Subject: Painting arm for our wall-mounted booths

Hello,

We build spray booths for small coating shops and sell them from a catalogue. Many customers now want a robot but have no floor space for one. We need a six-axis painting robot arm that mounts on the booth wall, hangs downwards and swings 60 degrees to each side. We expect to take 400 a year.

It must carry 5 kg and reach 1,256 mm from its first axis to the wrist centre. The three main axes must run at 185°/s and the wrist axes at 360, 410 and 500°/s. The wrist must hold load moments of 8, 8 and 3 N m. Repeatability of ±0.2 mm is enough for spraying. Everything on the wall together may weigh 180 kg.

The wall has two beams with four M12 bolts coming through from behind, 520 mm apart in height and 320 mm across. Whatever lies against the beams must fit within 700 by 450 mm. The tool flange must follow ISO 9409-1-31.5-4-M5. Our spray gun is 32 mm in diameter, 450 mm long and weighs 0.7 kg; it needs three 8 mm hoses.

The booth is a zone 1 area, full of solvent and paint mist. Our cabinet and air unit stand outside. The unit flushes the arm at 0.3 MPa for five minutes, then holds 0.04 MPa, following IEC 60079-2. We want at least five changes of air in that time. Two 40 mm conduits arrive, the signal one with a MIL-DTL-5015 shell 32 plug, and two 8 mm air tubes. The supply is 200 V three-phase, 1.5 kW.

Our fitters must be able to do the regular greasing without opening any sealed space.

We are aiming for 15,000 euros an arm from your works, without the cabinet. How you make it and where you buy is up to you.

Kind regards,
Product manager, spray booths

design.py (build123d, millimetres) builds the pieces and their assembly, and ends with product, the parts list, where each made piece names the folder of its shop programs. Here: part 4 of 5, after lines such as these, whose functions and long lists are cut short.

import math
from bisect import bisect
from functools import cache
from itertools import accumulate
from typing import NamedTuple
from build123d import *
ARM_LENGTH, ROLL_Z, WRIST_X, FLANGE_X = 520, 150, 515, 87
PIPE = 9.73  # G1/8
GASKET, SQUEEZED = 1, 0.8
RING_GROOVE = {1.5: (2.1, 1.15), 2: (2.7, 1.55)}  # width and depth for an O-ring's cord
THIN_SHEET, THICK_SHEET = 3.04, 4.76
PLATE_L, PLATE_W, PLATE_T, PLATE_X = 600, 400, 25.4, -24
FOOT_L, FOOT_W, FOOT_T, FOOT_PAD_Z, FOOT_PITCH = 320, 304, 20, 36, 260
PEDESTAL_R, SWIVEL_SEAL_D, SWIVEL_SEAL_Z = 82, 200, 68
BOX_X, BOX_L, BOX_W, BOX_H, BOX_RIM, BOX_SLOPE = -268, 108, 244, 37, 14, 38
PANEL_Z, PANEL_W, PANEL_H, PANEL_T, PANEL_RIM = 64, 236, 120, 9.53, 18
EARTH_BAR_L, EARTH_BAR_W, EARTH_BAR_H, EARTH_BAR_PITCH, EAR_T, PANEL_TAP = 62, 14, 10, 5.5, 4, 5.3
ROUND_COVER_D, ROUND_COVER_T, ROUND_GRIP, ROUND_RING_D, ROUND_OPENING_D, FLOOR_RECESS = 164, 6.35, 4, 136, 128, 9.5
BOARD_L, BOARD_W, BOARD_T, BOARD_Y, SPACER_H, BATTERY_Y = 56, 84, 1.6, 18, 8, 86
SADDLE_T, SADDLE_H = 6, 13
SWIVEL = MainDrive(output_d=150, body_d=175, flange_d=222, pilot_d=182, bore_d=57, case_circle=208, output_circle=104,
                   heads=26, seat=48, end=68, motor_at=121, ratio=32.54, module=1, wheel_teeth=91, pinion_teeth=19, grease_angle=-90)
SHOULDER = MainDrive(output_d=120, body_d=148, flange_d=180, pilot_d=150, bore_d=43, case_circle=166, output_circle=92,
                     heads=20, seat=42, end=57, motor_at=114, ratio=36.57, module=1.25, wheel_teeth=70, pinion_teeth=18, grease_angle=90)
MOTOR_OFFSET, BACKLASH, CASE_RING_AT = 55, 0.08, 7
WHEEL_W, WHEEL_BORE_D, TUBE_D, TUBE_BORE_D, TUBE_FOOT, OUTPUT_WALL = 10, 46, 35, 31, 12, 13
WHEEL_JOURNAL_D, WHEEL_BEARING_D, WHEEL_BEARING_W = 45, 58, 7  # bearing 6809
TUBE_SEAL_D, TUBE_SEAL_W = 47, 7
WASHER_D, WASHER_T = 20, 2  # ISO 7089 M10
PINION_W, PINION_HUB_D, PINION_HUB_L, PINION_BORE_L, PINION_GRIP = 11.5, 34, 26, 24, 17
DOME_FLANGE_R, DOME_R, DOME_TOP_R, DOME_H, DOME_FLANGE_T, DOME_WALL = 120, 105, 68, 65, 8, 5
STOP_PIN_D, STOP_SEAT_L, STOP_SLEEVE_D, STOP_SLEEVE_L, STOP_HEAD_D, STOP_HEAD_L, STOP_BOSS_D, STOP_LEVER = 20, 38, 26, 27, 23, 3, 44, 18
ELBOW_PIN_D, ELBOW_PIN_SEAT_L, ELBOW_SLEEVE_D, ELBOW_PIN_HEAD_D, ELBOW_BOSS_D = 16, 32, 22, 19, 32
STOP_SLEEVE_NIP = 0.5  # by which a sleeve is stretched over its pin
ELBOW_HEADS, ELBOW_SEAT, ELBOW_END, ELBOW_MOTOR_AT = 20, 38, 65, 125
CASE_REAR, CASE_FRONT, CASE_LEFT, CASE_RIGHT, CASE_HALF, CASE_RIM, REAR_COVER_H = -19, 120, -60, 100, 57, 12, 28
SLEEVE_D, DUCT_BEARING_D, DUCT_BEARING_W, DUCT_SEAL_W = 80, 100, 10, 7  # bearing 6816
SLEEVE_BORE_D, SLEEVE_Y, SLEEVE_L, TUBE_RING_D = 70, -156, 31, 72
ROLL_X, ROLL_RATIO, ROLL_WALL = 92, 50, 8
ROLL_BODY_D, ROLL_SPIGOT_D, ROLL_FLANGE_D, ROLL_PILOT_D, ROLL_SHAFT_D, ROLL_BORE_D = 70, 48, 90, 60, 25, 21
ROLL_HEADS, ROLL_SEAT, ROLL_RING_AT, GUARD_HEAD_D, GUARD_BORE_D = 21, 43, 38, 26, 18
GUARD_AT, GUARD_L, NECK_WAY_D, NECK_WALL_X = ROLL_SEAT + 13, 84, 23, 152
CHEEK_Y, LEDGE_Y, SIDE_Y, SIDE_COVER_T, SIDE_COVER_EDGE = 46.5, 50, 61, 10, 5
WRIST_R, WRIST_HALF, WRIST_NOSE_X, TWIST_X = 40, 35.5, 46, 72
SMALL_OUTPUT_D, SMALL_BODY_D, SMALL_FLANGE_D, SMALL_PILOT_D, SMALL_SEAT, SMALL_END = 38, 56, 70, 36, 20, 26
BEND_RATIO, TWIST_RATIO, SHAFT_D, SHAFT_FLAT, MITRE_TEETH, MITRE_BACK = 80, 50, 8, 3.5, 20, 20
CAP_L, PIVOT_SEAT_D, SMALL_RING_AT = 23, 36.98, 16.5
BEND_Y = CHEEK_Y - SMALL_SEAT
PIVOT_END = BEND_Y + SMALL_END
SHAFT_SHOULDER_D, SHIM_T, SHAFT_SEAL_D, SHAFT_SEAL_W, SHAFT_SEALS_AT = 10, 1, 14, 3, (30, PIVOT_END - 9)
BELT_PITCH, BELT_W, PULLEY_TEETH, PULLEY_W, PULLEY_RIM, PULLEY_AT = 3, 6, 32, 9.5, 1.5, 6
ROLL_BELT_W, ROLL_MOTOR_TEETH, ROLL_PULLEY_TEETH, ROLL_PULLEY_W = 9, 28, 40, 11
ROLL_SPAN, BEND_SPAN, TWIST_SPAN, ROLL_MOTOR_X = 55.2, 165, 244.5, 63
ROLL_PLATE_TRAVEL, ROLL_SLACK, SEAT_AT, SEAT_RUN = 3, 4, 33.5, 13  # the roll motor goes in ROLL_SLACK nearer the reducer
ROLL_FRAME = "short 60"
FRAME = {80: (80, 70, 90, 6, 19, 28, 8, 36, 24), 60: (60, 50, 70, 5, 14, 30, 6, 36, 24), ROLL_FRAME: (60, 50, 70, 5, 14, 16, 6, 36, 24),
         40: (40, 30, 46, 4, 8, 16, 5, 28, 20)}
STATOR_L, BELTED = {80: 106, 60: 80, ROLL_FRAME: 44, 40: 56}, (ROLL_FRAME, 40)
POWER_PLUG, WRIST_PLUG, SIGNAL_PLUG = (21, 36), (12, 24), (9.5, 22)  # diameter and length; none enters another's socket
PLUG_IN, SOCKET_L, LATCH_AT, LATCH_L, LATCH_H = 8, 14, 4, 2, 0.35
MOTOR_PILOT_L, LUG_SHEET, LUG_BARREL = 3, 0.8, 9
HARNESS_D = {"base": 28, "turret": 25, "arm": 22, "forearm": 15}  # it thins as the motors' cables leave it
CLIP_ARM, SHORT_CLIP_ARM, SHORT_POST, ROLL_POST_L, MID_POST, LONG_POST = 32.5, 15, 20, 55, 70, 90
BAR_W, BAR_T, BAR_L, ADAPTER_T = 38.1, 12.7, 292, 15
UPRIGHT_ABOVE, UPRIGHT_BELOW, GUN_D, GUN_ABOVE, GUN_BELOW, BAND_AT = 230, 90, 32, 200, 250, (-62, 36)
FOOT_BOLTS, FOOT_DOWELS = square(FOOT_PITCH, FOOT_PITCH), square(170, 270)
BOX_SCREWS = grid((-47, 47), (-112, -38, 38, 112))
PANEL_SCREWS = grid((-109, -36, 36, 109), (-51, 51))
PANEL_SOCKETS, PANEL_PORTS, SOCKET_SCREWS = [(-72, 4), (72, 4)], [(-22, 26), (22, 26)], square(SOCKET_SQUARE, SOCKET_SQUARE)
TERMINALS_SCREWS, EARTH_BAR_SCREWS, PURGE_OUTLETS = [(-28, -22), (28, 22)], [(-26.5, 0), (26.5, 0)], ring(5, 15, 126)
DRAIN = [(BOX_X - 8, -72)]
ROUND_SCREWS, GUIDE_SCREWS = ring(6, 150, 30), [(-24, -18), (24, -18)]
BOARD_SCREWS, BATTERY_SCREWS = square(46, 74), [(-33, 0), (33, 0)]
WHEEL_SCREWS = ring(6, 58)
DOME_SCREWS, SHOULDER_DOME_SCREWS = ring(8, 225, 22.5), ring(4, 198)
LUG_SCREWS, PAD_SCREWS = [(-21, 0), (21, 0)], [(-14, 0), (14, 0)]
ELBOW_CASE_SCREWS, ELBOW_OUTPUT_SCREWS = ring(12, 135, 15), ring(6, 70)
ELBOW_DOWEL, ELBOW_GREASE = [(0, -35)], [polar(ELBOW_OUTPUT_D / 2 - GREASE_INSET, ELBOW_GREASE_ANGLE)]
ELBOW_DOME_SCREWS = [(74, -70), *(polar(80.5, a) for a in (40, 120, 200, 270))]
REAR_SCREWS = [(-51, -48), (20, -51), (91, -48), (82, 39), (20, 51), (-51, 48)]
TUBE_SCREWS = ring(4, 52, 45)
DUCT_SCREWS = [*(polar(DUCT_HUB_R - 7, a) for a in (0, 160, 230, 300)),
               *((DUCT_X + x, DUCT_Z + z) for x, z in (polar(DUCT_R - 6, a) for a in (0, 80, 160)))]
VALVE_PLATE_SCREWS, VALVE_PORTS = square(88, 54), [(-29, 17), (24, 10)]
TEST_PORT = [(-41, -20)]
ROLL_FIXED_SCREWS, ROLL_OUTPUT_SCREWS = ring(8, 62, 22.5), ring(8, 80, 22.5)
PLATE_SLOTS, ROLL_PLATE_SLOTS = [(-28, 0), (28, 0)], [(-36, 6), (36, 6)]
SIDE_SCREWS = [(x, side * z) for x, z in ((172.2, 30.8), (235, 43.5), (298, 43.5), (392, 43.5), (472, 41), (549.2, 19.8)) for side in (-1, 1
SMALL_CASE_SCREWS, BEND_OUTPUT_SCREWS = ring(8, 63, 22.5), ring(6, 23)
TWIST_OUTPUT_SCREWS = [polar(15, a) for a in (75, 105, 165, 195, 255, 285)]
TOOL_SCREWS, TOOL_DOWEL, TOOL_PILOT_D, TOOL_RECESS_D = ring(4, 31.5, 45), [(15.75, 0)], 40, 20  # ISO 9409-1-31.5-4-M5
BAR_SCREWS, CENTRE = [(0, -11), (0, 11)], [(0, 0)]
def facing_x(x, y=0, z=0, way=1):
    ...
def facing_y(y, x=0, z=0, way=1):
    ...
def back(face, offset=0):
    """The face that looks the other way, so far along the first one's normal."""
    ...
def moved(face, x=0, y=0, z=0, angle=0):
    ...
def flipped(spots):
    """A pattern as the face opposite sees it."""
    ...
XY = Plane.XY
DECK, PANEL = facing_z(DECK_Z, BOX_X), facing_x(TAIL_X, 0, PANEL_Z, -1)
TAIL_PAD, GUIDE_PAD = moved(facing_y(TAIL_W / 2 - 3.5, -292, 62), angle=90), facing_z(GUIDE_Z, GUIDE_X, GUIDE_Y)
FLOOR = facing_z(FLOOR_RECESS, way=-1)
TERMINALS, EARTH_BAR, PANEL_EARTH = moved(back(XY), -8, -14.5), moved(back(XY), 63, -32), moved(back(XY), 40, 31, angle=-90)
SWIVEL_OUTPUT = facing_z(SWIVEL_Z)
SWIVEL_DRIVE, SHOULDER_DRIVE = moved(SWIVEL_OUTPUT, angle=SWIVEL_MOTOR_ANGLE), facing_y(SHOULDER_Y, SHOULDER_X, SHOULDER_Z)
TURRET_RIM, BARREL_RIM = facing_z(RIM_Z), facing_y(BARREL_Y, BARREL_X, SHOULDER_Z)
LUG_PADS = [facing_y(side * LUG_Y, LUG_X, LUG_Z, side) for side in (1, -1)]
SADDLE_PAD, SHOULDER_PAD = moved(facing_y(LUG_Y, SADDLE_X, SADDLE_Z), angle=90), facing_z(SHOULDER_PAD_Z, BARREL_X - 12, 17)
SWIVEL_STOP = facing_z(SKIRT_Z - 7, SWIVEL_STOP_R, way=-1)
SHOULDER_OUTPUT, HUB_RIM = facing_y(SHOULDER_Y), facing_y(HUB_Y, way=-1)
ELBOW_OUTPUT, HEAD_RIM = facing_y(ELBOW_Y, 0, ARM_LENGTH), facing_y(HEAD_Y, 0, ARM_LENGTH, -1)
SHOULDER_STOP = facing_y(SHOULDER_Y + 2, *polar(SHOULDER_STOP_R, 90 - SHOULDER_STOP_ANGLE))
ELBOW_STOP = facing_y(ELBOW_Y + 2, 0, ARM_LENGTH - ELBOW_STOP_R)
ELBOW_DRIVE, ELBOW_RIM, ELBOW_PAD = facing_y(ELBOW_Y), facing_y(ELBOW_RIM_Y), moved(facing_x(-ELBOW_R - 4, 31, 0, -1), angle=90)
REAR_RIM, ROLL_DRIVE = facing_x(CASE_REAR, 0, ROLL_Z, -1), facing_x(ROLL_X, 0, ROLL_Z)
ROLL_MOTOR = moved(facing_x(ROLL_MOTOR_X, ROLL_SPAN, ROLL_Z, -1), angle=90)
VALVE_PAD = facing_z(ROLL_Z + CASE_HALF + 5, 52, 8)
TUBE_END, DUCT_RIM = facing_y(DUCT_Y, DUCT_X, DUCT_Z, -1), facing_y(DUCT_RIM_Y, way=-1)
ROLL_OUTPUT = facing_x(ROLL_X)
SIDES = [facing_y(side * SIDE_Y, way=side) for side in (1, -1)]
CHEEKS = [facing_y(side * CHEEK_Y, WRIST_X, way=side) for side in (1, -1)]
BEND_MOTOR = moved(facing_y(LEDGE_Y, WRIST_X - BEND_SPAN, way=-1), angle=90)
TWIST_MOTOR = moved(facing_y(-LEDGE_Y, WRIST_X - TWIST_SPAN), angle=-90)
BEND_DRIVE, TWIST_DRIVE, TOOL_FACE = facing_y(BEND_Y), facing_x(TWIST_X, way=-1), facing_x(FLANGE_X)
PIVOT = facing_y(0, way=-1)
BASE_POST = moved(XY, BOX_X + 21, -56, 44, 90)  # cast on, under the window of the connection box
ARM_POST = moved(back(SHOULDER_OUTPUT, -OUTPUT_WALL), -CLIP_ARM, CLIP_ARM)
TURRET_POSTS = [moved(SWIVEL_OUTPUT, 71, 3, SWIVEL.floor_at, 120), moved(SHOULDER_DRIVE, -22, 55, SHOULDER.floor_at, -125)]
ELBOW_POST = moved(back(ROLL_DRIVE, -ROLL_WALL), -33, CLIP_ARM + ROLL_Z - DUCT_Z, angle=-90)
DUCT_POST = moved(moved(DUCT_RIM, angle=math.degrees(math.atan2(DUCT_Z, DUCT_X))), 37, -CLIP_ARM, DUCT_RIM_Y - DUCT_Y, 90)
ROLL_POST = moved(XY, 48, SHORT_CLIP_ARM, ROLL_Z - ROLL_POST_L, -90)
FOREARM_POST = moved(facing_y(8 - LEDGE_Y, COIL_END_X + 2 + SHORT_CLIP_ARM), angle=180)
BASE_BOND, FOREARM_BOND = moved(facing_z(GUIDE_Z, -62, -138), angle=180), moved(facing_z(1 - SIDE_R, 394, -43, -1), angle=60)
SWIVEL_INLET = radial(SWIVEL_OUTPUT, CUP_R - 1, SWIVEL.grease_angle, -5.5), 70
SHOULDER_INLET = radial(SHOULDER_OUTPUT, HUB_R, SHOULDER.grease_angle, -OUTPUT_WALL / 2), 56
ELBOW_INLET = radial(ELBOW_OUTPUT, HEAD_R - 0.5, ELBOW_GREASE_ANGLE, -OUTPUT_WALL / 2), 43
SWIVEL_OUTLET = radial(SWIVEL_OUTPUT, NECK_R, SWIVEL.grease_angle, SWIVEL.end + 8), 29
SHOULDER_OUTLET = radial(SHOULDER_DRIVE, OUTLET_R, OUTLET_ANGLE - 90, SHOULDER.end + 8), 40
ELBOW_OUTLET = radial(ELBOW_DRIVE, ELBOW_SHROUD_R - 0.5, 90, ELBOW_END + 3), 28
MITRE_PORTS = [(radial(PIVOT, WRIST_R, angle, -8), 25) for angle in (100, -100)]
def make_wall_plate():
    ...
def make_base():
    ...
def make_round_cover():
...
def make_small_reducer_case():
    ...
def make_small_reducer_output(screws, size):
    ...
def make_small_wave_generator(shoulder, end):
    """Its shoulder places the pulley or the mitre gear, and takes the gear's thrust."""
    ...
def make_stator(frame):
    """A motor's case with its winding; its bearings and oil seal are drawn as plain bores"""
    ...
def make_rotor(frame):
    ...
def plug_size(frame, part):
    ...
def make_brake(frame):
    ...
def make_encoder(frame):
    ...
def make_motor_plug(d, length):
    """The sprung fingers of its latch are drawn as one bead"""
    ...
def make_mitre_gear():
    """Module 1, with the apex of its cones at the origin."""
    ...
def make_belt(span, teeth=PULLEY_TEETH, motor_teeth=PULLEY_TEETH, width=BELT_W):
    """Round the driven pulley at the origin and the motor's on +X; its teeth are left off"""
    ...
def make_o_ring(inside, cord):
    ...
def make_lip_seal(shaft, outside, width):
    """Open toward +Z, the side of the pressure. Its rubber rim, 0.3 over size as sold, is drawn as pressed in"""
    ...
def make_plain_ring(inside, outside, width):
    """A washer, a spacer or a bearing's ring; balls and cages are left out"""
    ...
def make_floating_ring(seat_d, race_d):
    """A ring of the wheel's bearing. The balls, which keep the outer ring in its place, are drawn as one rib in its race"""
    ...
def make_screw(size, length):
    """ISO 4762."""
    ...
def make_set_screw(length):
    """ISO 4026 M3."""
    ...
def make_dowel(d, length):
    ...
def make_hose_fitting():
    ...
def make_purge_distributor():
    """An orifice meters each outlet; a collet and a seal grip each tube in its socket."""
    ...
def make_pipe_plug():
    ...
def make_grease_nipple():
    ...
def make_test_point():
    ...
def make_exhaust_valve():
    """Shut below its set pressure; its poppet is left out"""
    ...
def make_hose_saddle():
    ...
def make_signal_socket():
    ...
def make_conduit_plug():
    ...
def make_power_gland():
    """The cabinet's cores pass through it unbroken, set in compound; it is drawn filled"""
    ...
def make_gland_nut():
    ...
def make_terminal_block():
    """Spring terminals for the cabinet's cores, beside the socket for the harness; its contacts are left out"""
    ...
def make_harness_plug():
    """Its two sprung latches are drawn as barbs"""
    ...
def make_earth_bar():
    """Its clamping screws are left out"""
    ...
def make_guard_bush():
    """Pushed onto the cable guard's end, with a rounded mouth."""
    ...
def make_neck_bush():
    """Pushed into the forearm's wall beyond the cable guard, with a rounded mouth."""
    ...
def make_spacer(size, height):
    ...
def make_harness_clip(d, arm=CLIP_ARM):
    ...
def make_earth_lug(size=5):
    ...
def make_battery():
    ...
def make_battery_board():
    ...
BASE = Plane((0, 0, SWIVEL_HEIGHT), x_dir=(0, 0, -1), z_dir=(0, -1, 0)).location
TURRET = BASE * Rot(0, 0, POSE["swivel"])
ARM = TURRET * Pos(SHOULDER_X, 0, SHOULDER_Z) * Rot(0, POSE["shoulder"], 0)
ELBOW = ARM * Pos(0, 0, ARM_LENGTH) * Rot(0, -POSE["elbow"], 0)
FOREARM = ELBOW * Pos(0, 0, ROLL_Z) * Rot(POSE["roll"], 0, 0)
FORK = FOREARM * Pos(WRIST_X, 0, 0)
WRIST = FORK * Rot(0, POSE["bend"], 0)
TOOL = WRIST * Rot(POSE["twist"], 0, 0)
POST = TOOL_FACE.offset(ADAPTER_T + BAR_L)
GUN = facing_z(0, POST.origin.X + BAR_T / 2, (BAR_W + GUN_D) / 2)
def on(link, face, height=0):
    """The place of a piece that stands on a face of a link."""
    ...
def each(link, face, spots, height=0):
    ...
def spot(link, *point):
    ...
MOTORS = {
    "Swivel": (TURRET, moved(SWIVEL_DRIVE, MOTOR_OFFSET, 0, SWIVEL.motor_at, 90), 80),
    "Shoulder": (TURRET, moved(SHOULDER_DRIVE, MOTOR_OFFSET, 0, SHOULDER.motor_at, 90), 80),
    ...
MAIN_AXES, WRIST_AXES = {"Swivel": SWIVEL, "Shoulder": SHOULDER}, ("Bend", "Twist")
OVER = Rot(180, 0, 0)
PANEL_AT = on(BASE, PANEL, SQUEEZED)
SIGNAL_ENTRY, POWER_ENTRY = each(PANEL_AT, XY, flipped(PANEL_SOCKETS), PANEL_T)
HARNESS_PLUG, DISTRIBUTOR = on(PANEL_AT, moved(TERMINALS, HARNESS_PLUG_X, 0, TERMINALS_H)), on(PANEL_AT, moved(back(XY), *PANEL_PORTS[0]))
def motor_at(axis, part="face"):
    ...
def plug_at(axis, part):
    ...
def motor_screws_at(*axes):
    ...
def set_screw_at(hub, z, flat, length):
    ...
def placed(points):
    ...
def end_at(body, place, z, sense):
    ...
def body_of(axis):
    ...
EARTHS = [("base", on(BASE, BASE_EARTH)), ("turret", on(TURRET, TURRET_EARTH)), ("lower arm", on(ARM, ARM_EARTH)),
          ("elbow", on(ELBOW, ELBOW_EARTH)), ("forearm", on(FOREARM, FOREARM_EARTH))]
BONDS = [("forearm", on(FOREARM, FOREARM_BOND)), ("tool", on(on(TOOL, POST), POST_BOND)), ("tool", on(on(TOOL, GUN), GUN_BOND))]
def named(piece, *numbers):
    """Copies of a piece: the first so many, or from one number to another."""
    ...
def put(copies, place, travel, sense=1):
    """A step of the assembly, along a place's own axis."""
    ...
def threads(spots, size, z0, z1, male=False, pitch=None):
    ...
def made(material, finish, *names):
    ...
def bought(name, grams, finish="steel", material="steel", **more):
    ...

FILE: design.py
if __name__ == "__main__":
    # Screws with their head or their thread in aluminium are tightened as for class 8.8 (M3 to 1.3 N m), the output screws on their
    # hardened washers to 60 N m, and the anchor bolts to 110 N m. Those over a flat gasket are run down until they touch and then given
    # a quarter turn, crosswise, which is the gasket's squeeze.
    # Every cap screw is ISO 4762, class 12.9, and like the set screws goes in with thread lock: size and length
    SCREWS = {
        "Anchor bolt": (16, 60), "Floor screw": (5, 12), "Box screw": (5, 50), "Panel screw": (6, 20), "Socket screw": (4, 8),
        "Guard screw": (5, 12), "Board screw": (3, 6), "Battery screw": (4, 10), "Main case screw": (8, 35), "Main output screw": (10, 30),
        "Wheel screw": (4, 12), "Pinion screw": (6, 25), "Main motor screw": (6, 20), "Dome screw": (6, 20), "Block screw": (8, 35),
        "Saddle screw": (6, 16), "Hub screw": (5, 12), "Elbow case screw": (6, 30), "Elbow output screw": (10, 30), "Input gear screw": (5, 25),
        "Elbow motor screw": (5, 16), "Rear screw": (5, 16), "Valve plate screw": (5, 12), "Duct screw": (4, 16), "Roll fixed screw": (4, 16),
        "Roll output screw": (4, 30), "Roll motor screw": (5, 12), "Roll plate screw": (5, 16),
        "Wrist motor screw": (4, 10), "Plate screw": (5, 12), "Side screw": (4, 16), "Cheek screw": (3, 12),
        "Bend output screw": (4, 12), "Cap screw": (3, 35), "Flange screw": (3, 12), "Adapter screw": (5, 25), "Bar screw": (6, 20),
        "Post screw": (6, 25), "Clip screw": (5, 10), "Earth screw": (5, 8), "Terminal screw": (4, 8), "Panel earth screw": (4, 5),
    }
    screw = {name: cache(make_screw)(*size) for name, size in SCREWS.items()}
    # O-rings of FKM: bore and cord
    O_RINGS = {"Swivel case": (178, 2), "Shoulder case": (146, 2), "Shoulder output": (108, 2), "Main motor": (70, 1.5), "Elbow case": (120, 2),
               "Elbow output": (88, 2), "Elbow motor": (50, 1.5), "Roll": (87, 1.5), "Wrist": (53, 1.5), "Nose": (36, 1.5),
               "Tube": (TUBE_RING_D - 2, 2), "Cover": (ROUND_RING_D - 2, 2), "Gallery": (6, 1.5)}
    o_ring = {name: make_o_ring(*size) for name, size in O_RINGS.items()}
    main = [on(TURRET, SWIVEL_DRIVE), on(TURRET, SHOULDER_DRIVE)]
    outputs = [on(BASE, SWIVEL_OUTPUT), on(ARM, SHOULDER_OUTPUT)]
    cases, carriers = (list(zip(places, MAIN_AXES.values())) for places in (main, outputs))
    dowels = [*(output * Pos(*size.dowel[0], -6) for output, size in carriers), on(ARM, moved(ELBOW_OUTPUT, *ELBOW_DOWEL[0], -6))]
    case_screws = [p for drive, size in cases for p in each(drive, back(XY, size.heads), size.case_screws)]
    washers = [*(p for output, size in carriers for p in each(output, back(XY, -OUTPUT_WALL), size.output_screws)),
               *each(ARM, back(ELBOW_OUTPUT, -OUTPUT_WALL), ELBOW_OUTPUT_SCREWS)]
    output_screws = [washer * Pos(0, 0, WASHER_T) for washer in washers]
    galleries = [*(output * Pos(*size.grease[0]) for output, size in carriers), *each(ARM, ELBOW_OUTPUT, ELBOW_GREASE)]
    wheel_bearings = [drive * Pos(0, 0, size.bearing_at) for drive, size in cases]
    # Two seals back to back on each cable tube and on the pivot shaft: one lip faces the purge air, the other the grease
    tube_seals = [drive * Pos(0, 0, size.seals_at) * side for drive, size in cases for side in (Pos(), OVER)]
    wheels = [drive * Pos(0, 0, size.wheel_at) for drive, size in cases]
    rotors = [motor_at(axis) * Rot(0, 0, 90 + 180 / size.pinion_teeth) for axis, size in MAIN_AXES.items()]  # a gap faces the wheel's tooth
    pinions = [rotor * Pos(0, 0, size.wheel_at - 1 - size.motor_at) for rotor, size in zip(rotors, MAIN_AXES.values())]
    pinion_seats = [rotor * Pos(0, 0, -FRAME[80][5] - PINION_GRIP) * OVER for rotor in rotors]
    panel, lid = on(PANEL_AT, XY, PANEL_T), DECK.offset(BOX_H + 2 * SQUEEZED)
    fittings = each(panel, XY, flipped(PANEL_PORTS))
    terminal_screws = [*each(PANEL_AT, TERMINALS, TERMINALS_SCREWS, EAR_T), *each(PANEL_AT, EARTH_BAR, EARTH_BAR_SCREWS, EAR_T)]
    lugs = [*(lug for _, lug in EARTHS + BONDS), on(BASE, BASE_BOND)]
    board, battery = moved(DECK, 0, BOARD_Y), moved(DECK, 0, BATTERY_Y)
    round_rims = [on(BASE, FLOOR), on(ARM, HUB_RIM)]
    saddles = [on(TURRET, SADDLE_PAD), on(TURRET, SHOULDER_PAD), on(ELBOW, ELBOW_PAD), on(BASE, TAIL_PAD)]
    stops, duct_bearing = [on(TURRET, SWIVEL_STOP), on(ARM, SHOULDER_STOP), on(ARM, ELBOW_STOP)], on(ARM, back(HEAD_RIM), DUCT_SEAL_W)
    valve, gauge_port = each(ELBOW, VALVE_PAD, VALVE_PORTS, SQUEEZED + THICK_SHEET)
    test_ports = [gauge_port, *each(ELBOW, REAR_RIM, TEST_PORT, SQUEEZED + 6)]
    inlets = [on(link, face, 0.5) for link, (face, _) in ((BASE, SWIVEL_INLET), (ARM, SHOULDER_INLET), (ARM, ELBOW_INLET))]
    outlets = [on(link, face, -0.5) for link, (face, _) in ((TURRET, SWIVEL_OUTLET), (TURRET, SHOULDER_OUTLET), (ELBOW, ELBOW_OUTLET),
                                                            (WRIST, MITRE_PORTS[0]), (WRIST, MITRE_PORTS[1]))]
    elbow_drive, roll_drive, roll_output = on(ELBOW, ELBOW_DRIVE), on(ELBOW, ROLL_DRIVE), on(FOREARM, ROLL_OUTPUT)
    bend_drive, twist_drive, pivot, pivot_shaft = on(FORK, BEND_DRIVE), on(WRIST, TWIST_DRIVE), on(FORK, PIVOT), on(WRIST, PIVOT)
    nose, flange = on(WRIST, facing_x(0)), on(TOOL, facing_x(TWIST_X))
    belts = [motor_at(axis) * OVER * Pos(0, 0, PULLEY_AT) for axis in WRIST_AXES]
    pulley_top = LEDGE_Y + PULLEY_AT + PULLEY_W
    pulleys = [*belts, on(FORK, facing_y(pulley_top, way=-1)), pivot_shaft * Pos(0, 0, pulley_top) * OVER]
    roll_belt = on(ELBOW, facing_x(ROLL_MOTOR_X + PULLEY_AT, 0, ROLL_Z))
    roll_pulleys = [roll_belt * Pos(0, 0, ROLL_PULLEY_W) * OVER, motor_at("Roll") * OVER * Pos(0, 0, PULLEY_AT - PULLEY_RIM)]
    mitres, grub_z = [nose, pivot_shaft], (PULLEY_W + PULLEY_RIM) / 2
    pulley_screws = [set_screw_at(hub, grub_z, SHAFT_FLAT, 10) for hub in pulleys]
    mitre_screws = [set_screw_at(hub, MITRE_BACK - 3.5, SHAFT_FLAT, 4) for hub in mitres]
    roll_pulley_screws = [set_screw_at(hub, (ROLL_PULLEY_W + PULLEY_RIM) / 2, d / 2 - 0.5, 5)
                          for hub, d in zip(roll_pulleys, (ROLL_SHAFT_D, FRAME[ROLL_FRAME][4]))]
    shaft_bearings = [pivot * Pos(0, 0, z) for z in (21, PIVOT_END - 5)]
    shaft_seals = [pivot * Pos(0, 0, z) * side for z, side in zip(SHAFT_SEALS_AT, (OVER, Pos()))]
    posts = [on(BASE, BASE_POST), *(on(TURRET, post) for post in TURRET_POSTS), on(ELBOW, ELBOW_POST), on(ARM, ARM_POST), on(ELBOW, DUCT_POST),
             on(FOREARM, FOREARM_POST), on(ELBOW, ROLL_POST)]
    clips = [post * Pos(0, 0, height)
             for post, height in zip(posts, (0, LONG_POST, LONG_POST, MID_POST, SHORT_POST, SHORT_POST, MID_POST, ROLL_POST_L))]
    sunk = Pos(0, 0, (SQUEEZED - GASKET) / 2)  # gaskets and O-rings are drawn at their free size
    in_recess, in_groove = Pos(0, 0, -RING_GROOVE[1.5][1] / 2), Pos(0, 0, RING_GROOVE[2][1] / 2)
    spigots = [place * Pos(0, 0, SMALL_RING_AT) for place in (bend_drive, pivot * Pos(0, 0, BEND_Y), twist_drive)]

    def copies(piece, places):
        return [place * piece for place in places]

    assembly = Compound(children=[
        on(BASE, XY, -PLATE_T) * make_wall_plate(),  # Wall plate-1
        BASE * make_base(),  # Base-1
        each(BASE, XY, DRAIN, 0.5)[0] * make_pipe_plug(),  # Drain plug-1
        *copies(make_dowel(12, 24), each(BASE, XY, FOOT_DOWELS[::3], -14)),  # Foot dowel
        *copies(make_plain_ring(17, 30, 3), each(BASE, XY, FOOT_BOLTS, FOOT_PAD_Z)),  # Anchor washer
        *copies(screw["Anchor bolt"], each(BASE, XY, FOOT_BOLTS, FOOT_PAD_Z + 3)),  # Anchor bolt
        *copies(o_ring["Cover"], [rim * in_groove for rim in round_rims]),  # Cover O-ring
        *copies(make_round_cover(), round_rims),  # Round cover
        *copies(screw["Floor screw"], each(BASE, FLOOR, ROUND_SCREWS, ROUND_GRIP)),  # Floor screw
        *copies(make_box_gasket(), [on(BASE, DECK, z) * sunk for z in (0, SQUEEZED + BOX_H)]),  # Box gasket
        on(BASE, DECK, SQUEEZED) * make_connection_box(),  # Connection box-1
        on(BASE, lid) * make_box_lid(),  # Box lid-1
        *copies(screw["Box screw"], each(BASE, lid, BOX_SCREWS, THICK_SHEET)),  # Box screw
        *copies(make_spacer(3, SPACER_H), each(BASE, board, BOARD_SCREWS)),  # Board spacer
        on(BASE, board, SPACER_H) * make_battery_board(),  # Battery board-1
        *copies(screw["Board screw"], each(BASE, board, BOARD_SCREWS, SPACER_H + BOARD_T)),  # Board screw
        on(BASE, battery) * make_battery(),  # Encoder battery-1
        *copies(screw["Battery screw"], each(BASE, battery, BATTERY_SCREWS, 3)),  # Battery screw
        on(BASE, PANEL) * sunk * make_connector_gasket(),  # Connector gasket-1
        PANEL_AT * make_connector_plate(),  # Connector plate-1
        *copies(screw["Panel screw"], each(panel, XY, PANEL_SCREWS)),  # Panel screw
        SIGNAL_ENTRY * make_signal_socket(),  # Signal socket-1
        *copies(screw["Socket screw"], each(SIGNAL_ENTRY, XY, SOCKET_SCREWS, 4)),  # Socket screw
        SIGNAL_ENTRY * make_conduit_plug(),  # Signal conduit plug-1
        POWER_ENTRY * make_power_gland(),  # Power gland-1
        POWER_ENTRY * Pos(0, 0, -PANEL_T) * OVER * Rot(0, 0, 30) * make_gland_nut(),  # Gland nut-1
        on(PANEL_AT, TERMINALS) * make_terminal_block(),  # Terminal block-1
        HARNESS_PLUG * make_harness_plug(),  # Harness plug-1
        on(PANEL_AT, EARTH_BAR) * make_earth_bar(),  # Earth bar-1
        *copies(screw["Terminal screw"], terminal_screws),  # Terminal screw
        on(PANEL_AT, PANEL_EARTH) * make_earth_lug(4),  # Panel earth lug-1

        on(PANEL_AT, PANEL_EARTH, LUG_SHEET) * screw["Panel earth screw"],  # Panel earth screw-1
        *copies(make_hose_fitting(), fittings),  # Hose fitting
        DISTRIBUTOR * make_purge_distributor(),  # Purge distributor-1
        on(BASE, GUIDE_PAD) * make_hose_guard(),  # Hose guard-1
        *copies(screw["Guard screw"], each(BASE, GUIDE_PAD, GUIDE_SCREWS, THIN_SHEET)),  # Guard screw
        on(BASE, back(XY, SWIVEL_SEAL_Z)) * make_lip_seal(SWIVEL.body_d, SWIVEL_SEAL_D, 10),  # Swivel seal-1
        *copies(make_earth_lug(), lugs),  # Earth lug
        *copies(screw["Earth screw"], [lug * Pos(0, 0, LUG_SHEET) for lug in lugs]),  # Earth screw

        TURRET * make_turret(),  # Turret-1
        main[0] * make_main_reducer_case(SWIVEL),  # Swivel reducer case-1
        outputs[0] * make_main_reducer_carrier(SWIVEL),  # Swivel reducer carrier-1
        main[0] * make_main_reducer_input(SWIVEL),  # Swivel reducer input-1
        main[0] * Pos(0, 0, SWIVEL.seat + CASE_RING_AT) * o_ring["Swivel case"],  # Swivel case O-ring-1
        outputs[0] * make_swivel_cable_tube(),  # Swivel cable tube-1
        wheels[0] * make_swivel_centre_wheel(),  # Swivel centre wheel-1
        pinions[0] * make_swivel_pinion(),  # Swivel pinion-1
        main[1] * make_main_reducer_case(SHOULDER),  # Shoulder reducer case-1
        outputs[1] * make_main_reducer_carrier(SHOULDER),  # Shoulder reducer carrier-1
        main[1] * make_main_reducer_input(SHOULDER),  # Shoulder reducer input-1
        main[1] * Pos(0, 0, SHOULDER.seat + CASE_RING_AT) * o_ring["Shoulder case"],  # Shoulder case O-ring-1
        outputs[1] * in_groove * o_ring["Shoulder output"],  # Shoulder output O-ring-1
        outputs[1] * make_shoulder_cable_tube(),  # Shoulder cable tube-1
        wheels[1] * make_shoulder_centre_wheel(),  # Shoulder centre wheel-1
        pinions[1] * make_shoulder_pinion(),  # Shoulder pinion-1
        *copies(screw["Main case screw"], case_screws),  # Main case screw
        *copies(make_plain_ring(10.5, WASHER_D, WASHER_T), washers),  # Output washer
        *copies(screw["Main output screw"], output_screws[:16]),  # Main output screw
        *copies(o_ring["Gallery"], [gallery * OVER * in_recess for gallery in galleries]),  # Gallery O-ring
        *copies(make_floating_ring(WHEEL_JOURNAL_D, 49.2), wheel_bearings),  # Wheel bearing inner ring
        *copies(make_floating_ring(WHEEL_BEARING_D, 49.3), wheel_bearings),  # Wheel bearing outer ring
        *copies(make_dowel(8, 14), dowels),  # Output dowel
        *copies(make_lip_seal(TUBE_D, TUBE_SEAL_D, TUBE_SEAL_W), tube_seals),  # Tube seal
        *copies(screw["Wheel screw"], [p for wheel in wheels for p in each(wheel, XY, WHEEL_SCREWS, WHEEL_W / 2)]),  # Wheel screw
        *copies(screw["Pinion screw"], pinion_seats),  # Pinion screw
        *copies(o_ring["Main motor"], [motor_at(axis) * in_recess for axis in MAIN_AXES]),  # Main motor O-ring
        *copies(make_stator(80), map(motor_at, MAIN_AXES)),  # Main motor stator
        *copies(make_rotor(80), rotors),  # Main motor rotor
        *copies(make_brake(80), [motor_at(axis, "brake") for axis in MAIN_AXES]),  # Main brake
        *copies(make_encoder(80), [motor_at(axis, "encoder") for axis in MAIN_AXES]),  # Main encoder
        *copies(screw["Main motor screw"], motor_screws_at(*MAIN_AXES)),  # Main motor screw
        *copies(make_motor_plug(*POWER_PLUG), [plug_at(axis, "brake") for axis in (*MAIN_AXES, "Elbow")]),  # Power plug
        *copies(make_motor_plug(*WRIST_PLUG), [plug_at(axis, "brake") for axis in ("Roll", *WRIST_AXES)]),  # Wrist power plug
        *copies(make_motor_plug(*SIGNAL_PLUG), [plug_at(axis, "encoder") for axis in MOTORS]),  # Signal plug
        *copies(make_spacer(5, SHORT_POST), posts[4:6]),  # Short post
        *copies(make_spacer(5, LONG_POST), posts[1:3]),  # Long post
        *copies(make_spacer(5, MID_POST), posts[3::3]),  # Middle post
        posts[7] * make_spacer(5, ROLL_POST_L),  # Roll post-1
        clips[0] * make_harness_clip(HARNESS_D["base"]),  # Base clip-1
        *copies(make_harness_clip(HARNESS_D["turret"]), clips[1:3]),  # Harness clip
        *copies(make_harness_clip(HARNESS_D["arm"]), [*clips[4:6], clips[3]]),  # Arm clip
        *copies(make_harness_clip(HARNESS_D["forearm"], SHORT_CLIP_ARM), clips[6:]),  # Forearm clip
        *copies(screw["Clip screw"], [clip * Pos(0, 0, 1.6) for clip in clips]),  # Clip screw
        *copies(make_grease_nipple(), inlets),  # Grease nipple
        *copies(make_pipe_plug(), [port * OVER for port in outlets]),  # Grease plug
        *copies(make_stop_pin(), stops[:2]),  # Stop pin
        *copies(make_plain_ring(STOP_PIN_D - STOP_SLEEVE_NIP, STOP_SLEEVE_D, STOP_SLEEVE_L), stops[:2]),  # Stop sleeve
        stops[2] * make_elbow_stop_pin(),  # Elbow stop pin-1
        stops[2] * make_plain_ring(ELBOW_PIN_D - STOP_SLEEVE_NIP, ELBOW_SLEEVE_D, STOP_SLEEVE_L),  # Elbow stop sleeve-1
        on(TURRET, TURRET_RIM) * sunk * make_swivel_gasket(),  # Swivel gasket-1
        on(TURRET, TURRET_RIM, SQUEEZED) * make_swivel_dome(),  # Swivel dome-1
        on(TURRET, BARREL_RIM) * sunk * make_shoulder_gasket(),  # Shoulder gasket-1
        on(TURRET, BARREL_RIM, SQUEEZED) * make_shoulder_dome(),  # Shoulder dome-1
        *copies(screw["Dome screw"], each(TURRET, TURRET_RIM, DOME_SCREWS, SQUEEZED + DOME_FLANGE_T)),  # Dome screw
        *copies(screw["Dome screw"], each(TURRET, BARREL_RIM, SHOULDER_DOME_SCREWS, SQUEEZED + DOME_FLANGE_T)),  # Dome screw
        *copies(make_lifting_block(), [on(TURRET, face) for face in LUG_PADS]),  # Lifting block
        *copies(screw["Block screw"], [p for face in LUG_PADS for p in each(TURRET, face, LUG_SCREWS, 23)]),  # Block screw
        *copies(make_hose_saddle(), saddles),  # Hose saddle
        *copies(screw["Saddle screw"], [p for saddle in saddles for p in each(saddle, XY, PAD_SCREWS, SADDLE_T)]),  # Saddle screw

        ARM * make_lower_arm(),  # Lower arm-1
        *copies(screw["Hub screw"], each(ARM, HUB_RIM, ROUND_SCREWS, ROUND_GRIP)),  # Hub screw
        on(ARM, back(HEAD_RIM)) * make_lip_seal(SLEEVE_D, DUCT_BEARING_D, DUCT_SEAL_W),  # Duct seal-1
        duct_bearing * make_plain_ring(SLEEVE_D, 86.5, DUCT_BEARING_W),  # Duct bearing inner ring-1
        duct_bearing * make_plain_ring(86.6, DUCT_BEARING_D, DUCT_BEARING_W),  # Duct bearing outer ring-1

        ELBOW * make_elbow_housing(),  # Elbow housing-1
        elbow_drive * make_elbow_reducer_case(),  # Elbow reducer case-1
        on(ARM, ELBOW_OUTPUT) * make_elbow_reducer_carrier(),  # Elbow reducer carrier-1
        elbow_drive * Pos(0, 0, ELBOW_SEAT + CASE_RING_AT) * o_ring["Elbow case"],  # Elbow case O-ring-1
        on(ARM, ELBOW_OUTPUT) * in_groove * o_ring["Elbow output"],  # Elbow output O-ring-1
        motor_at("Elbow") * in_recess * o_ring["Elbow motor"],  # Elbow motor O-ring-1
        elbow_drive * make_elbow_input_gear(),  # Elbow input gear-1
        elbow_drive * Pos(0, 0, ELBOW_MOTOR_AT - FRAME[60][5] - 15) * OVER * screw["Input gear screw"],  # Input gear screw-1
        *copies(screw["Elbow case screw"], each(ELBOW, back(ELBOW_DRIVE, ELBOW_HEADS), ELBOW_CASE_SCREWS)),  # Elbow case screw
        *copies(screw["Elbow output screw"], output_screws[16:]),  # Elbow output screw
        motor_at("Elbow") * make_stator(60),  # Elbow motor stator-1
        elbow_drive * Pos(0, 0, ELBOW_MOTOR_AT) * make_rotor(60),  # Elbow motor rotor-1
        motor_at("Elbow", "brake") * make_brake(60),  # Elbow brake-1
        motor_at("Elbow", "encoder") * make_encoder(60),  # Elbow encoder-1
        *copies(screw["Elbow motor screw"], motor_screws_at("Elbow")),  # Elbow motor screw
        on(ELBOW, ELBOW_RIM) * sunk * make_elbow_gasket(),  # Elbow gasket-1
        on(ELBOW, ELBOW_RIM, SQUEEZED) * make_elbow_dome(),  # Elbow dome-1
        *copies(screw["Dome screw"], each(ELBOW, ELBOW_RIM, ELBOW_DOME_SCREWS, SQUEEZED + DOME_FLANGE_T)),  # Dome screw
        on(ELBOW, REAR_RIM) * sunk * make_rear_gasket(),  # Rear gasket-1
        on(ELBOW, REAR_RIM, SQUEEZED) * make_rear_cover(),  # Rear cover-1
        *copies(screw["Rear screw"], each(ELBOW, REAR_RIM, flipped(REAR_SCREWS), SQUEEZED + 6)),  # Rear screw
        on(ELBOW, VALVE_PAD) * sunk * make_valve_gasket(),  # Valve gasket-1
        on(ELBOW, VALVE_PAD, SQUEEZED) * make_valve_plate(),  # Valve plate-1
        *copies(screw["Valve plate screw"], each(ELBOW, VALVE_PAD, VALVE_PLATE_SCREWS, SQUEEZED + THICK_SHEET)),  # Valve plate screw
        valve * make_exhaust_valve(),  # Exhaust valve-1
        *copies(make_test_point(), test_ports),  # Test point
        on(ELBOW, back(TUBE_END)) * in_groove * o_ring["Tube"],  # Tube O-ring-1
        on(ELBOW, facing_y(SLEEVE_Y)) * make_duct_sleeve(),  # Duct sleeve-1
        ELBOW * make_cable_duct(),  # Cable duct-1
        *copies(screw["Duct screw"], each(ELBOW, TUBE_END, TUBE_SCREWS, 7)),  # Duct screw
        on(ELBOW, DUCT_RIM) * sunk * make_duct_gasket(),  # Duct gasket-1
        on(ELBOW, DUCT_RIM, SQUEEZED) * make_duct_cover(),  # Duct cover-1
        *copies(screw["Duct screw"], each(ELBOW, DUCT_RIM, DUCT_SCREWS, SQUEEZED + 8)),  # Duct screw

        *copies(make_stator(40), map(motor_at, WRIST_AXES)),  # Wrist motor stator
        *copies(make_rotor(40), map(motor_at, WRIST_AXES)),  # Wrist motor rotor
        *copies(make_brake(40), [motor_at(axis, "brake") for axis in WRIST_AXES]),  # Wrist brake
        *copies(make_encoder(40), [motor_at(axis, "encoder") for axis in WRIST_AXES]),  # Wrist encoder
        *copies(make_motor_plate(), [motor_at(axis) * Pos(0, 0, -THICK_SHEET) for axis in WRIST_AXES]),  # Motor plate
        *copies(screw["Wrist motor screw"], motor_screws_at(*WRIST_AXES)),  # Wrist motor screw
        *copies(screw["Plate screw"], [p for f in (BEND_MOTOR, TWIST_MOTOR) for p in each(FOREARM, back(f, -THICK_SHEET), PLATE_SLOTS)]),  # Plate screw
        *copies(make_pulley(), pulleys),  # Pulley
        *copies(make_set_screw(10), pulley_screws),  # Pulley set screw
        pulleys[2] * Rot(0, 0, 180) * make_belt(BEND_SPAN),  # Bend belt-1
        pivot * Pos(0, 0, LEDGE_Y + PULLEY_AT) * Rot(0, 0, 180) * make_belt(TWIST_SPAN),  # Twist belt-1

        motor_at("Roll") * make_stator(ROLL_FRAME),  # Roll motor stator-1
        motor_at("Roll") * make_rotor(ROLL_FRAME),  # Roll motor rotor-1
        motor_at("Roll", "brake") * make_brake(ROLL_FRAME),  # Roll brake-1
        motor_at("Roll", "encoder") * make_encoder(ROLL_FRAME),  # Roll encoder-1
        motor_at("Roll") * Pos(0, 0, -THICK_SHEET) * make_roll_motor_plate(),  # Roll motor plate-1
        *copies(screw["Roll motor screw"], motor_screws_at("Roll")),  # Roll motor screw
        *copies(screw["Roll plate screw"], each(ELBOW, ROLL_MOTOR, ROLL_PLATE_SLOTS)),  # Roll plate screw
        roll_pulleys[0] * make_roll_pulley(),  # Roll pulley-1
        roll_pulleys[1] * make_roll_motor_pulley(),  # Roll motor pulley-1
        *copies(make_set_screw(5), roll_pulley_screws),  # Roll set screw
        roll_belt * make_belt(ROLL_SPAN, ROLL_PULLEY_TEETH, ROLL_MOTOR_TEETH, ROLL_BELT_W),  # Roll belt-1
        roll_drive * make_roll_reducer_case(),  # Roll reducer case-1
        roll_output * make_roll_reducer_output(),  # Roll reducer output-1
        roll_drive * make_roll_wave_generator(),  # Roll wave generator-1
        *copies(screw["Roll fixed screw"], each(ELBOW, back(ROLL_DRIVE, -ROLL_WALL), ROLL_FIXED_SCREWS)),  # Roll fixed screw
        *copies(screw["Roll output screw"], each(FOREARM, back(ROLL_OUTPUT, ROLL_HEADS), ROLL_OUTPUT_SCREWS)),  # Roll output screw
        on(ELBOW, facing_x(CASE_FRONT, 0, ROLL_Z, -1)) * make_lip_seal(ROLL_FLANGE_D, ROLL_FLANGE_D + 10, 5),  # Roll seal-1
        roll_output * Pos(0, 0, ROLL_RING_AT) * o_ring["Roll"],  # Roll O-ring-1
        roll_output * Pos(0, 0, GUARD_AT) * OVER * make_cable_guard(),  # Cable guard-1
        roll_output * Pos(0, 0, GUARD_AT - GUARD_L) * OVER * make_guard_bush(),  # Guard bush-1
        on(FOREARM, facing_x(NECK_WALL_X)) * make_neck_bush(),  # Neck bush-1
        FOREARM * make_forearm(),  # Forearm-1
        *copies(make_side_gasket(), [on(FOREARM, side) * sunk for side in SIDES]),  # Side gasket
        *copies(make_side_cover(), [on(FOREARM, side, SQUEEZED) for side in SIDES]),  # Side cover
        *copies(screw["Side screw"], [p for side in SIDES for p in each(FOREARM, side, SIDE_SCREWS, SQUEEZED + 6)]),  # Side screw

        bend_drive * make_small_reducer_case(),  # Bend reducer case-1
        on(WRIST, BEND_DRIVE) * make_small_reducer_output(BEND_OUTPUT_SCREWS, 4),  # Bend reducer output-1
        bend_drive * make_small_wave_generator(LEDGE_Y + PULLEY_AT - BEND_Y, 66 - BEND_Y),  # Bend wave generator-1
        *copies(screw["Cheek screw"], [p for cheek in CHEEKS for p in each(FOREARM, cheek, SMALL_CASE_SCREWS, PIVOT_END - CHEEK_Y)]),  # Cheek screw
        *copies(screw["Bend output screw"], each(WRIST, back(BEND_DRIVE, -6), BEND_OUTPUT_SCREWS)),  # Bend output screw
        WRIST * make_wrist_body(),  # Wrist body-1
        on(WRIST, facing_y(WRIST_HALF, way=-1)) * make_lip_seal(SMALL_BODY_D, SMALL_BODY_D + 10, 5),  # Bend seal-1
        on(WRIST, facing_y(-WRIST_HALF)) * make_lip_seal(25, 37, 5),  # Pivot seal-1
        pivot * Pos(0, 0, 22) * make_plain_ring(25, 28.8, 7),  # Pivot bearing inner ring-1
        pivot * Pos(0, 0, 22) * make_plain_ring(28.9, 37, 7),  # Pivot bearing outer ring-1
        pivot * make_pivot_housing(),  # Pivot housing-1
        *copies(make_plain_ring(SHAFT_D, 10.6, 5), shaft_bearings),  # Shaft bearing inner ring
        *copies(make_plain_ring(10.7, 16, 5), shaft_bearings),  # Shaft bearing outer ring
        pivot_shaft * make_pivot_shaft(),  # Pivot shaft-1
        *copies(make_lip_seal(SHAFT_SHOULDER_D, SHAFT_SEAL_D, SHAFT_SEAL_W), shaft_seals),  # Shaft seal
        *copies(make_plain_ring(SHAFT_D + 0.1, SHAFT_SHOULDER_D, SHIM_T), [hub * Pos(0, 0, MITRE_BACK) for hub in mitres]),  # Gear shim
        pivot * Pos(0, 0, PIVOT_END) * make_plain_ring(SHAFT_D + 0.1, 10, LEDGE_Y + PULLEY_AT - PIVOT_END),  # Pulley spacer-1
        *copies(o_ring["Wrist"], spigots),  # Wrist O-ring
        nose * Pos(0, 0, WRIST_NOSE_X) * in_recess * o_ring["Nose"],  # Nose O-ring-1
        *copies(make_mitre_gear(), mitres),  # Mitre gear
        *copies(make_set_screw(4), mitre_screws),  # Mitre set screw
        twist_drive * make_small_reducer_case(),  # Twist reducer case-1
        on(TOOL, TWIST_DRIVE) * make_small_reducer_output(TWIST_OUTPUT_SCREWS, 3),  # Twist reducer output-1
        twist_drive * make_small_wave_generator(TWIST_X - MITRE_BACK - SHIM_T, TWIST_X - 10),  # Twist wave generator-1
        nose * Pos(0, 0, TWIST_X - SMALL_SEAT) * make_wrist_cap(),  # Wrist cap-1
        *copies(screw["Cap screw"], each(nose, XY, SMALL_CASE_SCREWS, TWIST_X - SMALL_SEAT + CAP_L)),  # Cap screw
        nose * Pos(0, 0, TWIST_X - SMALL_SEAT + CAP_L) * OVER * make_lip_seal(45, SMALL_BODY_D, 4),  # Flange seal-1
        flange * make_tool_flange(),  # Tool flange-1
        *copies(screw["Flange screw"], each(flange, XY, TWIST_OUTPUT_SCREWS, 7)),  # Flange screw

        each(TOOL, TOOL_FACE, TOOL_DOWEL, -5)[0] * make_dowel(5, 10),  # Tool dowel-1
        on(TOOL, TOOL_FACE) * make_gun_adapter(),  # Gun adapter-1
        *copies(screw["Adapter screw"], each(TOOL, TOOL_FACE, TOOL_SCREWS, ADAPTER_T)),  # Adapter screw
        on(TOOL, TOOL_FACE, ADAPTER_T) * make_gun_bar(),  # Gun bar-1
        *copies(screw["Bar screw"], each(TOOL, back(TOOL_FACE, 7), BAR_SCREWS)),  # Bar screw
        on(TOOL, POST) * make_gun_post(),  # Gun post-1
        *copies(screw["Post screw"], each(TOOL, POST, BAR_SCREWS, BAR_T)),  # Post screw
        on(TOOL, GUN) * make_applicator(),  # Applicator-1
        *copies(make_gun_band(), [on(TOOL, moved(XY, GUN.origin.X, 0, z, 90)) for z in BAND_AT]),  # Gun band
    ])

    BLUE, PALE = "#2f4fa8 paint", "#d4d5d0 paint"
    SERVO = "AC servo motor 200 V {} W, {} N m, 3000 rpm, 6000 rpm max, with oil seal, 24 V brake {} N m and 17-bit multi-turn absolute encoder"
    SWIVEL_REDUCER = f"hollow cycloidal reducer size 50, ratio {SWIVEL.ratio}, 490 N m, with angular contact main bearings and oil seal"
    SHOULDER_REDUCER = f"hollow cycloidal reducer size 35, ratio {SHOULDER.ratio}, 343 N m, with angular contact main bearings and oil seal"
    ELBOW_REDUCER = "cycloidal reducer size 20, ratio 121, 167 N m, with angular contact main bearings, oil seal and input gear"
    ROLL_REDUCER = "hollow-shaft strain wave reducer size 20, ratio 50, with crossed roller bearing, sealed and greased for life"
    SMALL_REDUCER = "strain wave reducer size 14, ratio {}, high torque, with crossed roller bearing and input shaft, sealed and greased for life"
    WHEEL_BEARING, DUCT_BEARING = "deep groove ball bearing 6809, 45x58x7", "deep groove ball bearing 6816-2RS, 80x100x10"
    PIPE_STUD = threads(CENTRE, PIPE, 0, -4.5, True)

    def servo(axis, frame, watts, torque, brake, grams):
        name, (_, _, _, size, _, reach, *_) = SERVO.format(watts, torque, brake), FRAME[frame]
        end = {"threads": threads(CENTRE, size, -reach, 13 - reach)} if frame not in BELTED else {}
        return {f"{axis} motor stator": bought(name, grams[0], "black paint"), f"{axis} motor rotor": bought(name, grams[1], **end),
                f"{axis} brake": bought(name, grams[2], "dark grey paint"), f"{axis} encoder": bought(name, grams[3], "black plastic", "PBT-GF30")}

    def seal(size, grams):
        return bought(f"rotary shaft lip seal {size}, FKM", grams, "black rubber", "rubber FKM")

    def spacer(size, height, grams):
        return bought(f"hexagon spacer M{size} x {height}, male and female", grams, "nickel", "brass",
                      threads=threads(CENTRE, size, 0, -6, True) + threads(CENTRE, size, height, height - 2 * size))

    def motor(axis, k=1):
        return [f"{axis} {part}-{k}" for part in ("motor stator", "motor rotor", "brake", "encoder")]

    def standing(axis, k=1):
        return [copy for copy in motor(axis, k) if "rotor" not in copy]

    def clip(d, grams):
        return bought(f"rubber-lined P-clip {d}, long foot", grams, "zinc steel")

    def plugs(*numbers):
        """The power plug and the signal plug of each of those motors."""
        return [copy for k in numbers for copy in (f"Power plug-{k}" if k < 4 else f"Wrist power plug-{k - 3}", f"Signal plug-{k}")]

    def rings(bearing, k=1):
        return [f"{bearing} bearing {side} ring-{k}" for side in ("inner", "outer")]

    def earth(k):
        return [f"Earth lug-{k}", f"Earth screw-{k}"]

    def main_reducer(axis, name, grams):
        size = MAIN_AXES[axis]
        return {f"{axis} reducer case": bought(name, grams[0], "blackened steel"),
                f"{axis} reducer carrier": bought(name, grams[1], threads=threads(size.output_screws, 10, 0, 21)),
                f"{axis} reducer input": bought(name, grams[2], threads=threads(WHEEL_SCREWS, 4, size.wheel_at, size.wheel_at - 9))}

    def strain_wave(axis):
        return {"put": [f"{axis} reducer case-1", f"{axis} reducer output-1", f"{axis} wave generator-1"]}

    def laid_on(*rings):
        """An endless belt is laid over its pulleys, an O-ring stretched into its groove and a band drawn shut: wound"""
        return {"put": list(rings), "in_place": "wound"}

    def main_drive_steps(k, axis):
        """The wheel's bearing is warmed to 100 degrees and dropped onto its journal, and later slides into the turret: no force passes its balls."""
        drive, reducer = main[k - 1], [f"{axis} reducer {part}-1" for part in ("case", "carrier", "input")]
        return [
            *(put(copy, drive, 120, -1) for copy in named("Tube seal", 2 * k - 1, 2 * k)), put(f"Grease plug-{k}", outlets[k - 1], 30),
            {"group": f"{axis} reducer", "steps": [
                {"put": reducer}, put(f"{axis} centre wheel-1", drive, 40), put(named("Wheel screw", 6 * k - 5, 6 * k), drive, 30),
                put(rings("Wheel", k), drive, 30), put(f"{axis} cable tube-1", drive, 115, -1), put(f"Output dowel-{k}", drive, 20, -1),
                laid_on(f"{axis} case O-ring-1")]},
            put(f"@{axis} reducer", drive, 120, -1), put(named("Main case screw", 12 * k - 11, 12 * k), drive, 70, -1),
            put(f"Gallery O-ring-{k}", drive, 20, -1)]

    def stop_steps(name, k, place):
        return [{"group": f"{name} {k}", "steps": [{"put": [f"{name} pin-{k}"]}, put(f"{name} sleeve-{k}", place, 70, -1)]},
                put(f"@{name} {k}", place, 160)]

    def main_motor_steps(k, axis):
        drive = main[k - 1]
        return [
            {"group": f"{axis} motor", "steps": [
                {"put": motor("Main", k)}, put(f"{axis} pinion-1", drive, 40, -1), put(f"Pinion screw-{k}", drive, 50, -1)]},
            put(f"Main motor O-ring-{k}", drive, 200), put(f"@{axis} motor", drive, 230), put(named("Main motor screw", 4 * k - 3, 4 * k), drive, 220)]

    def plug_steps(k, axis):
        """A plug comes in past its socket, or in the forearm from the belt's side, and is pushed home."""
        moves = []
        for part, side in (("brake", -1), ("encoder", 1)):
            aside = (side * (plug_size(MOTORS[axis][2], part)[0] + 3), 0, 0)
            moves.append([(0, 0, -PLUG_IN - 1), *([(0, 3, 0), (0, 0, -110)] if body_of(axis) == "forearm" else [aside, (0, 0, 130)])])
        return [slid_in(copy, motor_at(axis), *path) for copy, path in zip(plugs(k), moves)]

    def wrist_motor_steps(k, axis):
        place = motor_at(axis)
        return [
            {"group": f"{axis} motor", "steps": [
                {"put": motor("Wrist", k)}, put(f"Motor plate-{k}", place, 30, -1), put(named("Wrist motor screw", 2 * k - 1, 2 * k), place, 120),
                put(f"Pulley-{k}", place, 20, -1), put(f"Pulley set screw-{k}", pulley_screws[k - 1], 40)]},
            put(f"@{axis} motor", place, 140, -1), put(named("Plate screw", 2 * k - 1, 2 * k), place, 130, -1), laid_on(f"{axis} belt-1")]

    def roll_motor_steps():
        """The belt is hung on the reducer's pulley first. A finger through the window holds its loop open, and the motor goes into it
        nearer the reducer and is then slid out to tension it."""
        place = motor_at("Roll")
        return [
            put("Roll belt-1", place, 130),
            {"group": "Roll motor", "steps": [
                {"put": motor("Roll")}, put("Roll motor plate-1", place, 30, -1), put(named("Roll motor screw", 4), place, 120),
                put("Roll motor pulley-1", place, 20, -1), put("Roll set screw-2", roll_pulley_screws[1], 50)]},
            slid_in("@Roll motor", place, (0, ROLL_SLACK, 0), (0, 0, 140)), put(named("Roll plate screw", 2), place, 130)]

    def cover_steps(gasket, cover, screws, place, travel=60):
        return [put(gasket, place, travel), put(cover, place, travel), put(screws, place, 120)]

    def clip_steps(k, travel, *pieces):
        return [put(copy, posts[k - 1], travel) for copy in (*pieces, f"Clip screw-{k}")]

    def slid_in(copy, link, *moves):
        return {"put": [copy], "path": [tuple(Vector(spot(link, *move)) - link.position) for move in moves]}

    def lug_steps(first, last, travel):
        return [put(copy, lugs[k - 1], travel) for k in range(first, last + 1) for copy in earth(k)]

    def saddle_steps(k):
        return [put(f"Hose saddle-{k}", saddles[k - 1], 60), put(named("Saddle screw", 2 * k - 1, 2 * k), saddles[k - 1], 60)]

    def conduit(d, finish, start, z, *points):
        return {"d": d, "finish": finish, "through": [end_at("base", start, z, 1), *placed([("base", *p) for p in points])]}

    def drive(joint, axis, k, rated, peak, speed):
        return {"joint": joint, "by": motor(axis, k)[:2], "rated": rated, "peak": peak, "speed": speed, "brake": True}

    def fit(face, point, d):
        return {"at": spot(face.location, *point), "d": d, "size": "H7", "position": 0.08, "ra": 1.6}

    def register(face, d):
        return fit(face, (0, 0, 1), d)

    product = {
        "name": "Wall-mounted six-axis painting robot arm",
        "yearly": 400,
        "pieces": {
            # the foundry delivers these solution-treated, aged (T6) and impregnated
            **made("aluminium A356", BLUE, "Base", "Connection box", "Turret", "Swivel dome", "Shoulder dome", "Lower arm", "Elbow housing",
                   "Elbow dome", "Rear cover", "Cable duct", "Duct cover", "Forearm"),
            **made("aluminium 5052-H32", BLUE, "Round cover", "Box lid"),
            **made("aluminium 6061-T6", BLUE, "Side cover", "Wrist body", "Wrist cap"),
            **made("aluminium 6061-T6", "aluminium", "Pulley", "Roll pulley", "Roll motor pulley", "Gun adapter", "Gun bar", "Gun post"),
            **made("mild steel S235", PALE, "Wall plate", "Hose guard"),
            **made("mild steel S235", BLUE, "Connector plate", "Valve plate"),
            **made("mild steel S235", "#e8c22e paint", "Lifting block"),
            **made("mild steel S235", "zinc steel", "Motor plate", "Roll motor plate"),
            **made("steel C45", "blackened steel", "Swivel cable tube", "Shoulder cable tube", "Cable guard", "Pivot housing", "Pivot shaft",
                   "Duct sleeve"),
            **made("structural steel S355", "blackened steel", "Stop pin", "Elbow stop pin"),
            **made("alloy steel 42CrMo4", "nickel", "Tool flange"),
            **made("case-hardening steel 16MnCr5", "steel", "Swivel pinion", "Shoulder pinion", "Swivel centre wheel", "Shoulder centre wheel"),

            **made("rubber FKM", "black rubber", "Box gasket", "Connector gasket", "Swivel gasket", "Shoulder gasket", "Elbow gasket",
                   "Rear gasket", "Duct gasket", "Side gasket", "Valve gasket"),
            **made("FR4", "green plastic", "Battery board"),
            **{name: {"bought": f"ISO4762 M{size}x{length}"} for name, (size, length) in SCREWS.items()},
            **{f"{name} O-ring": {"bought": f"ORING {inside}x{cord}", "material": "rubber FKM"} for name, (inside, cord) in O_RINGS.items()},
            "Pulley set screw": {"bought": "ISO4026 M3x10"}, "Roll set screw": {"bought": "ISO4026 M3x5"},
            "Mitre set screw": {"bought": "ISO4026 M3x4"},
            "Foot dowel": {"bought": "ISO2338 12x24"}, "Output dowel": {"bought": "ISO2338 8x14"}, "Tool dowel": {"bought": "ISO2338 5x10"},
            "Anchor washer": {"bought": "ISO7089 M16"}, "Output washer": {"bought": "ISO7089 M10"},  # both 300 HV
            "Wheel bearing inner ring": bought(WHEEL_BEARING, 15), "Wheel bearing outer ring": bought(WHEEL_BEARING, 25),
            "Duct bearing inner ring": bought(DUCT_BEARING, 60), "Duct bearing outer ring": bought(DUCT_BEARING, 90),
            "Pivot bearing inner ring": {"bought": "BEARING 6805"}, "Pivot bearing outer ring": {"bought": "BEARING 6805"},
            "Shaft bearing inner ring": {"bought": "BEARING 688"}, "Shaft bearing outer ring": {"bought": "BEARING 688"},  # 2Z, greased for life
            **servo("Main", 80, 1000, 3.18, 4, (1950, 850, 600, 100)),
            **servo("Elbow", 60, 400, 1.27, 1.3, (780, 340, 500, 80)),
            **servo("Roll", ROLL_FRAME, 200, 0.64, 1.3, (480, 220, 500, 80)),
            **servo("Wrist", 40, 100, 0.32, 0.32, (270, 90, 250, 40)),
            **main_reducer("Swivel", SWIVEL_REDUCER, (6900, 7100, 600)),
            **main_reducer("Shoulder", SHOULDER_REDUCER, (3900, 3900, 600)),
            "Elbow reducer case": bought(ELBOW_REDUCER, 2000, "blackened steel"),
            "Elbow reducer carrier": bought(ELBOW_REDUCER, 2700, threads=threads(ELBOW_OUTPUT_SCREWS, 10, 0, 21)),
            "Elbow input gear": bought(ELBOW_REDUCER, 160),
            "Roll reducer case": bought(ROLL_REDUCER, 620, threads=threads(ROLL_FIXED_SCREWS, 4, 0, 11)),
            "Roll reducer output": bought(ROLL_REDUCER, 620),
            "Roll wave generator": bought(ROLL_REDUCER, 90),
            "Bend reducer case": bought(SMALL_REDUCER.format(BEND_RATIO), 330),
            "Bend reducer output": bought(SMALL_REDUCER.format(BEND_RATIO), 110, threads=threads(BEND_OUTPUT_SCREWS, 4, 0, 8.5)),
            "Bend wave generator": bought(SMALL_REDUCER.format(BEND_RATIO), 60),
            "Twist reducer case": bought(SMALL_REDUCER.format(TWIST_RATIO), 330),
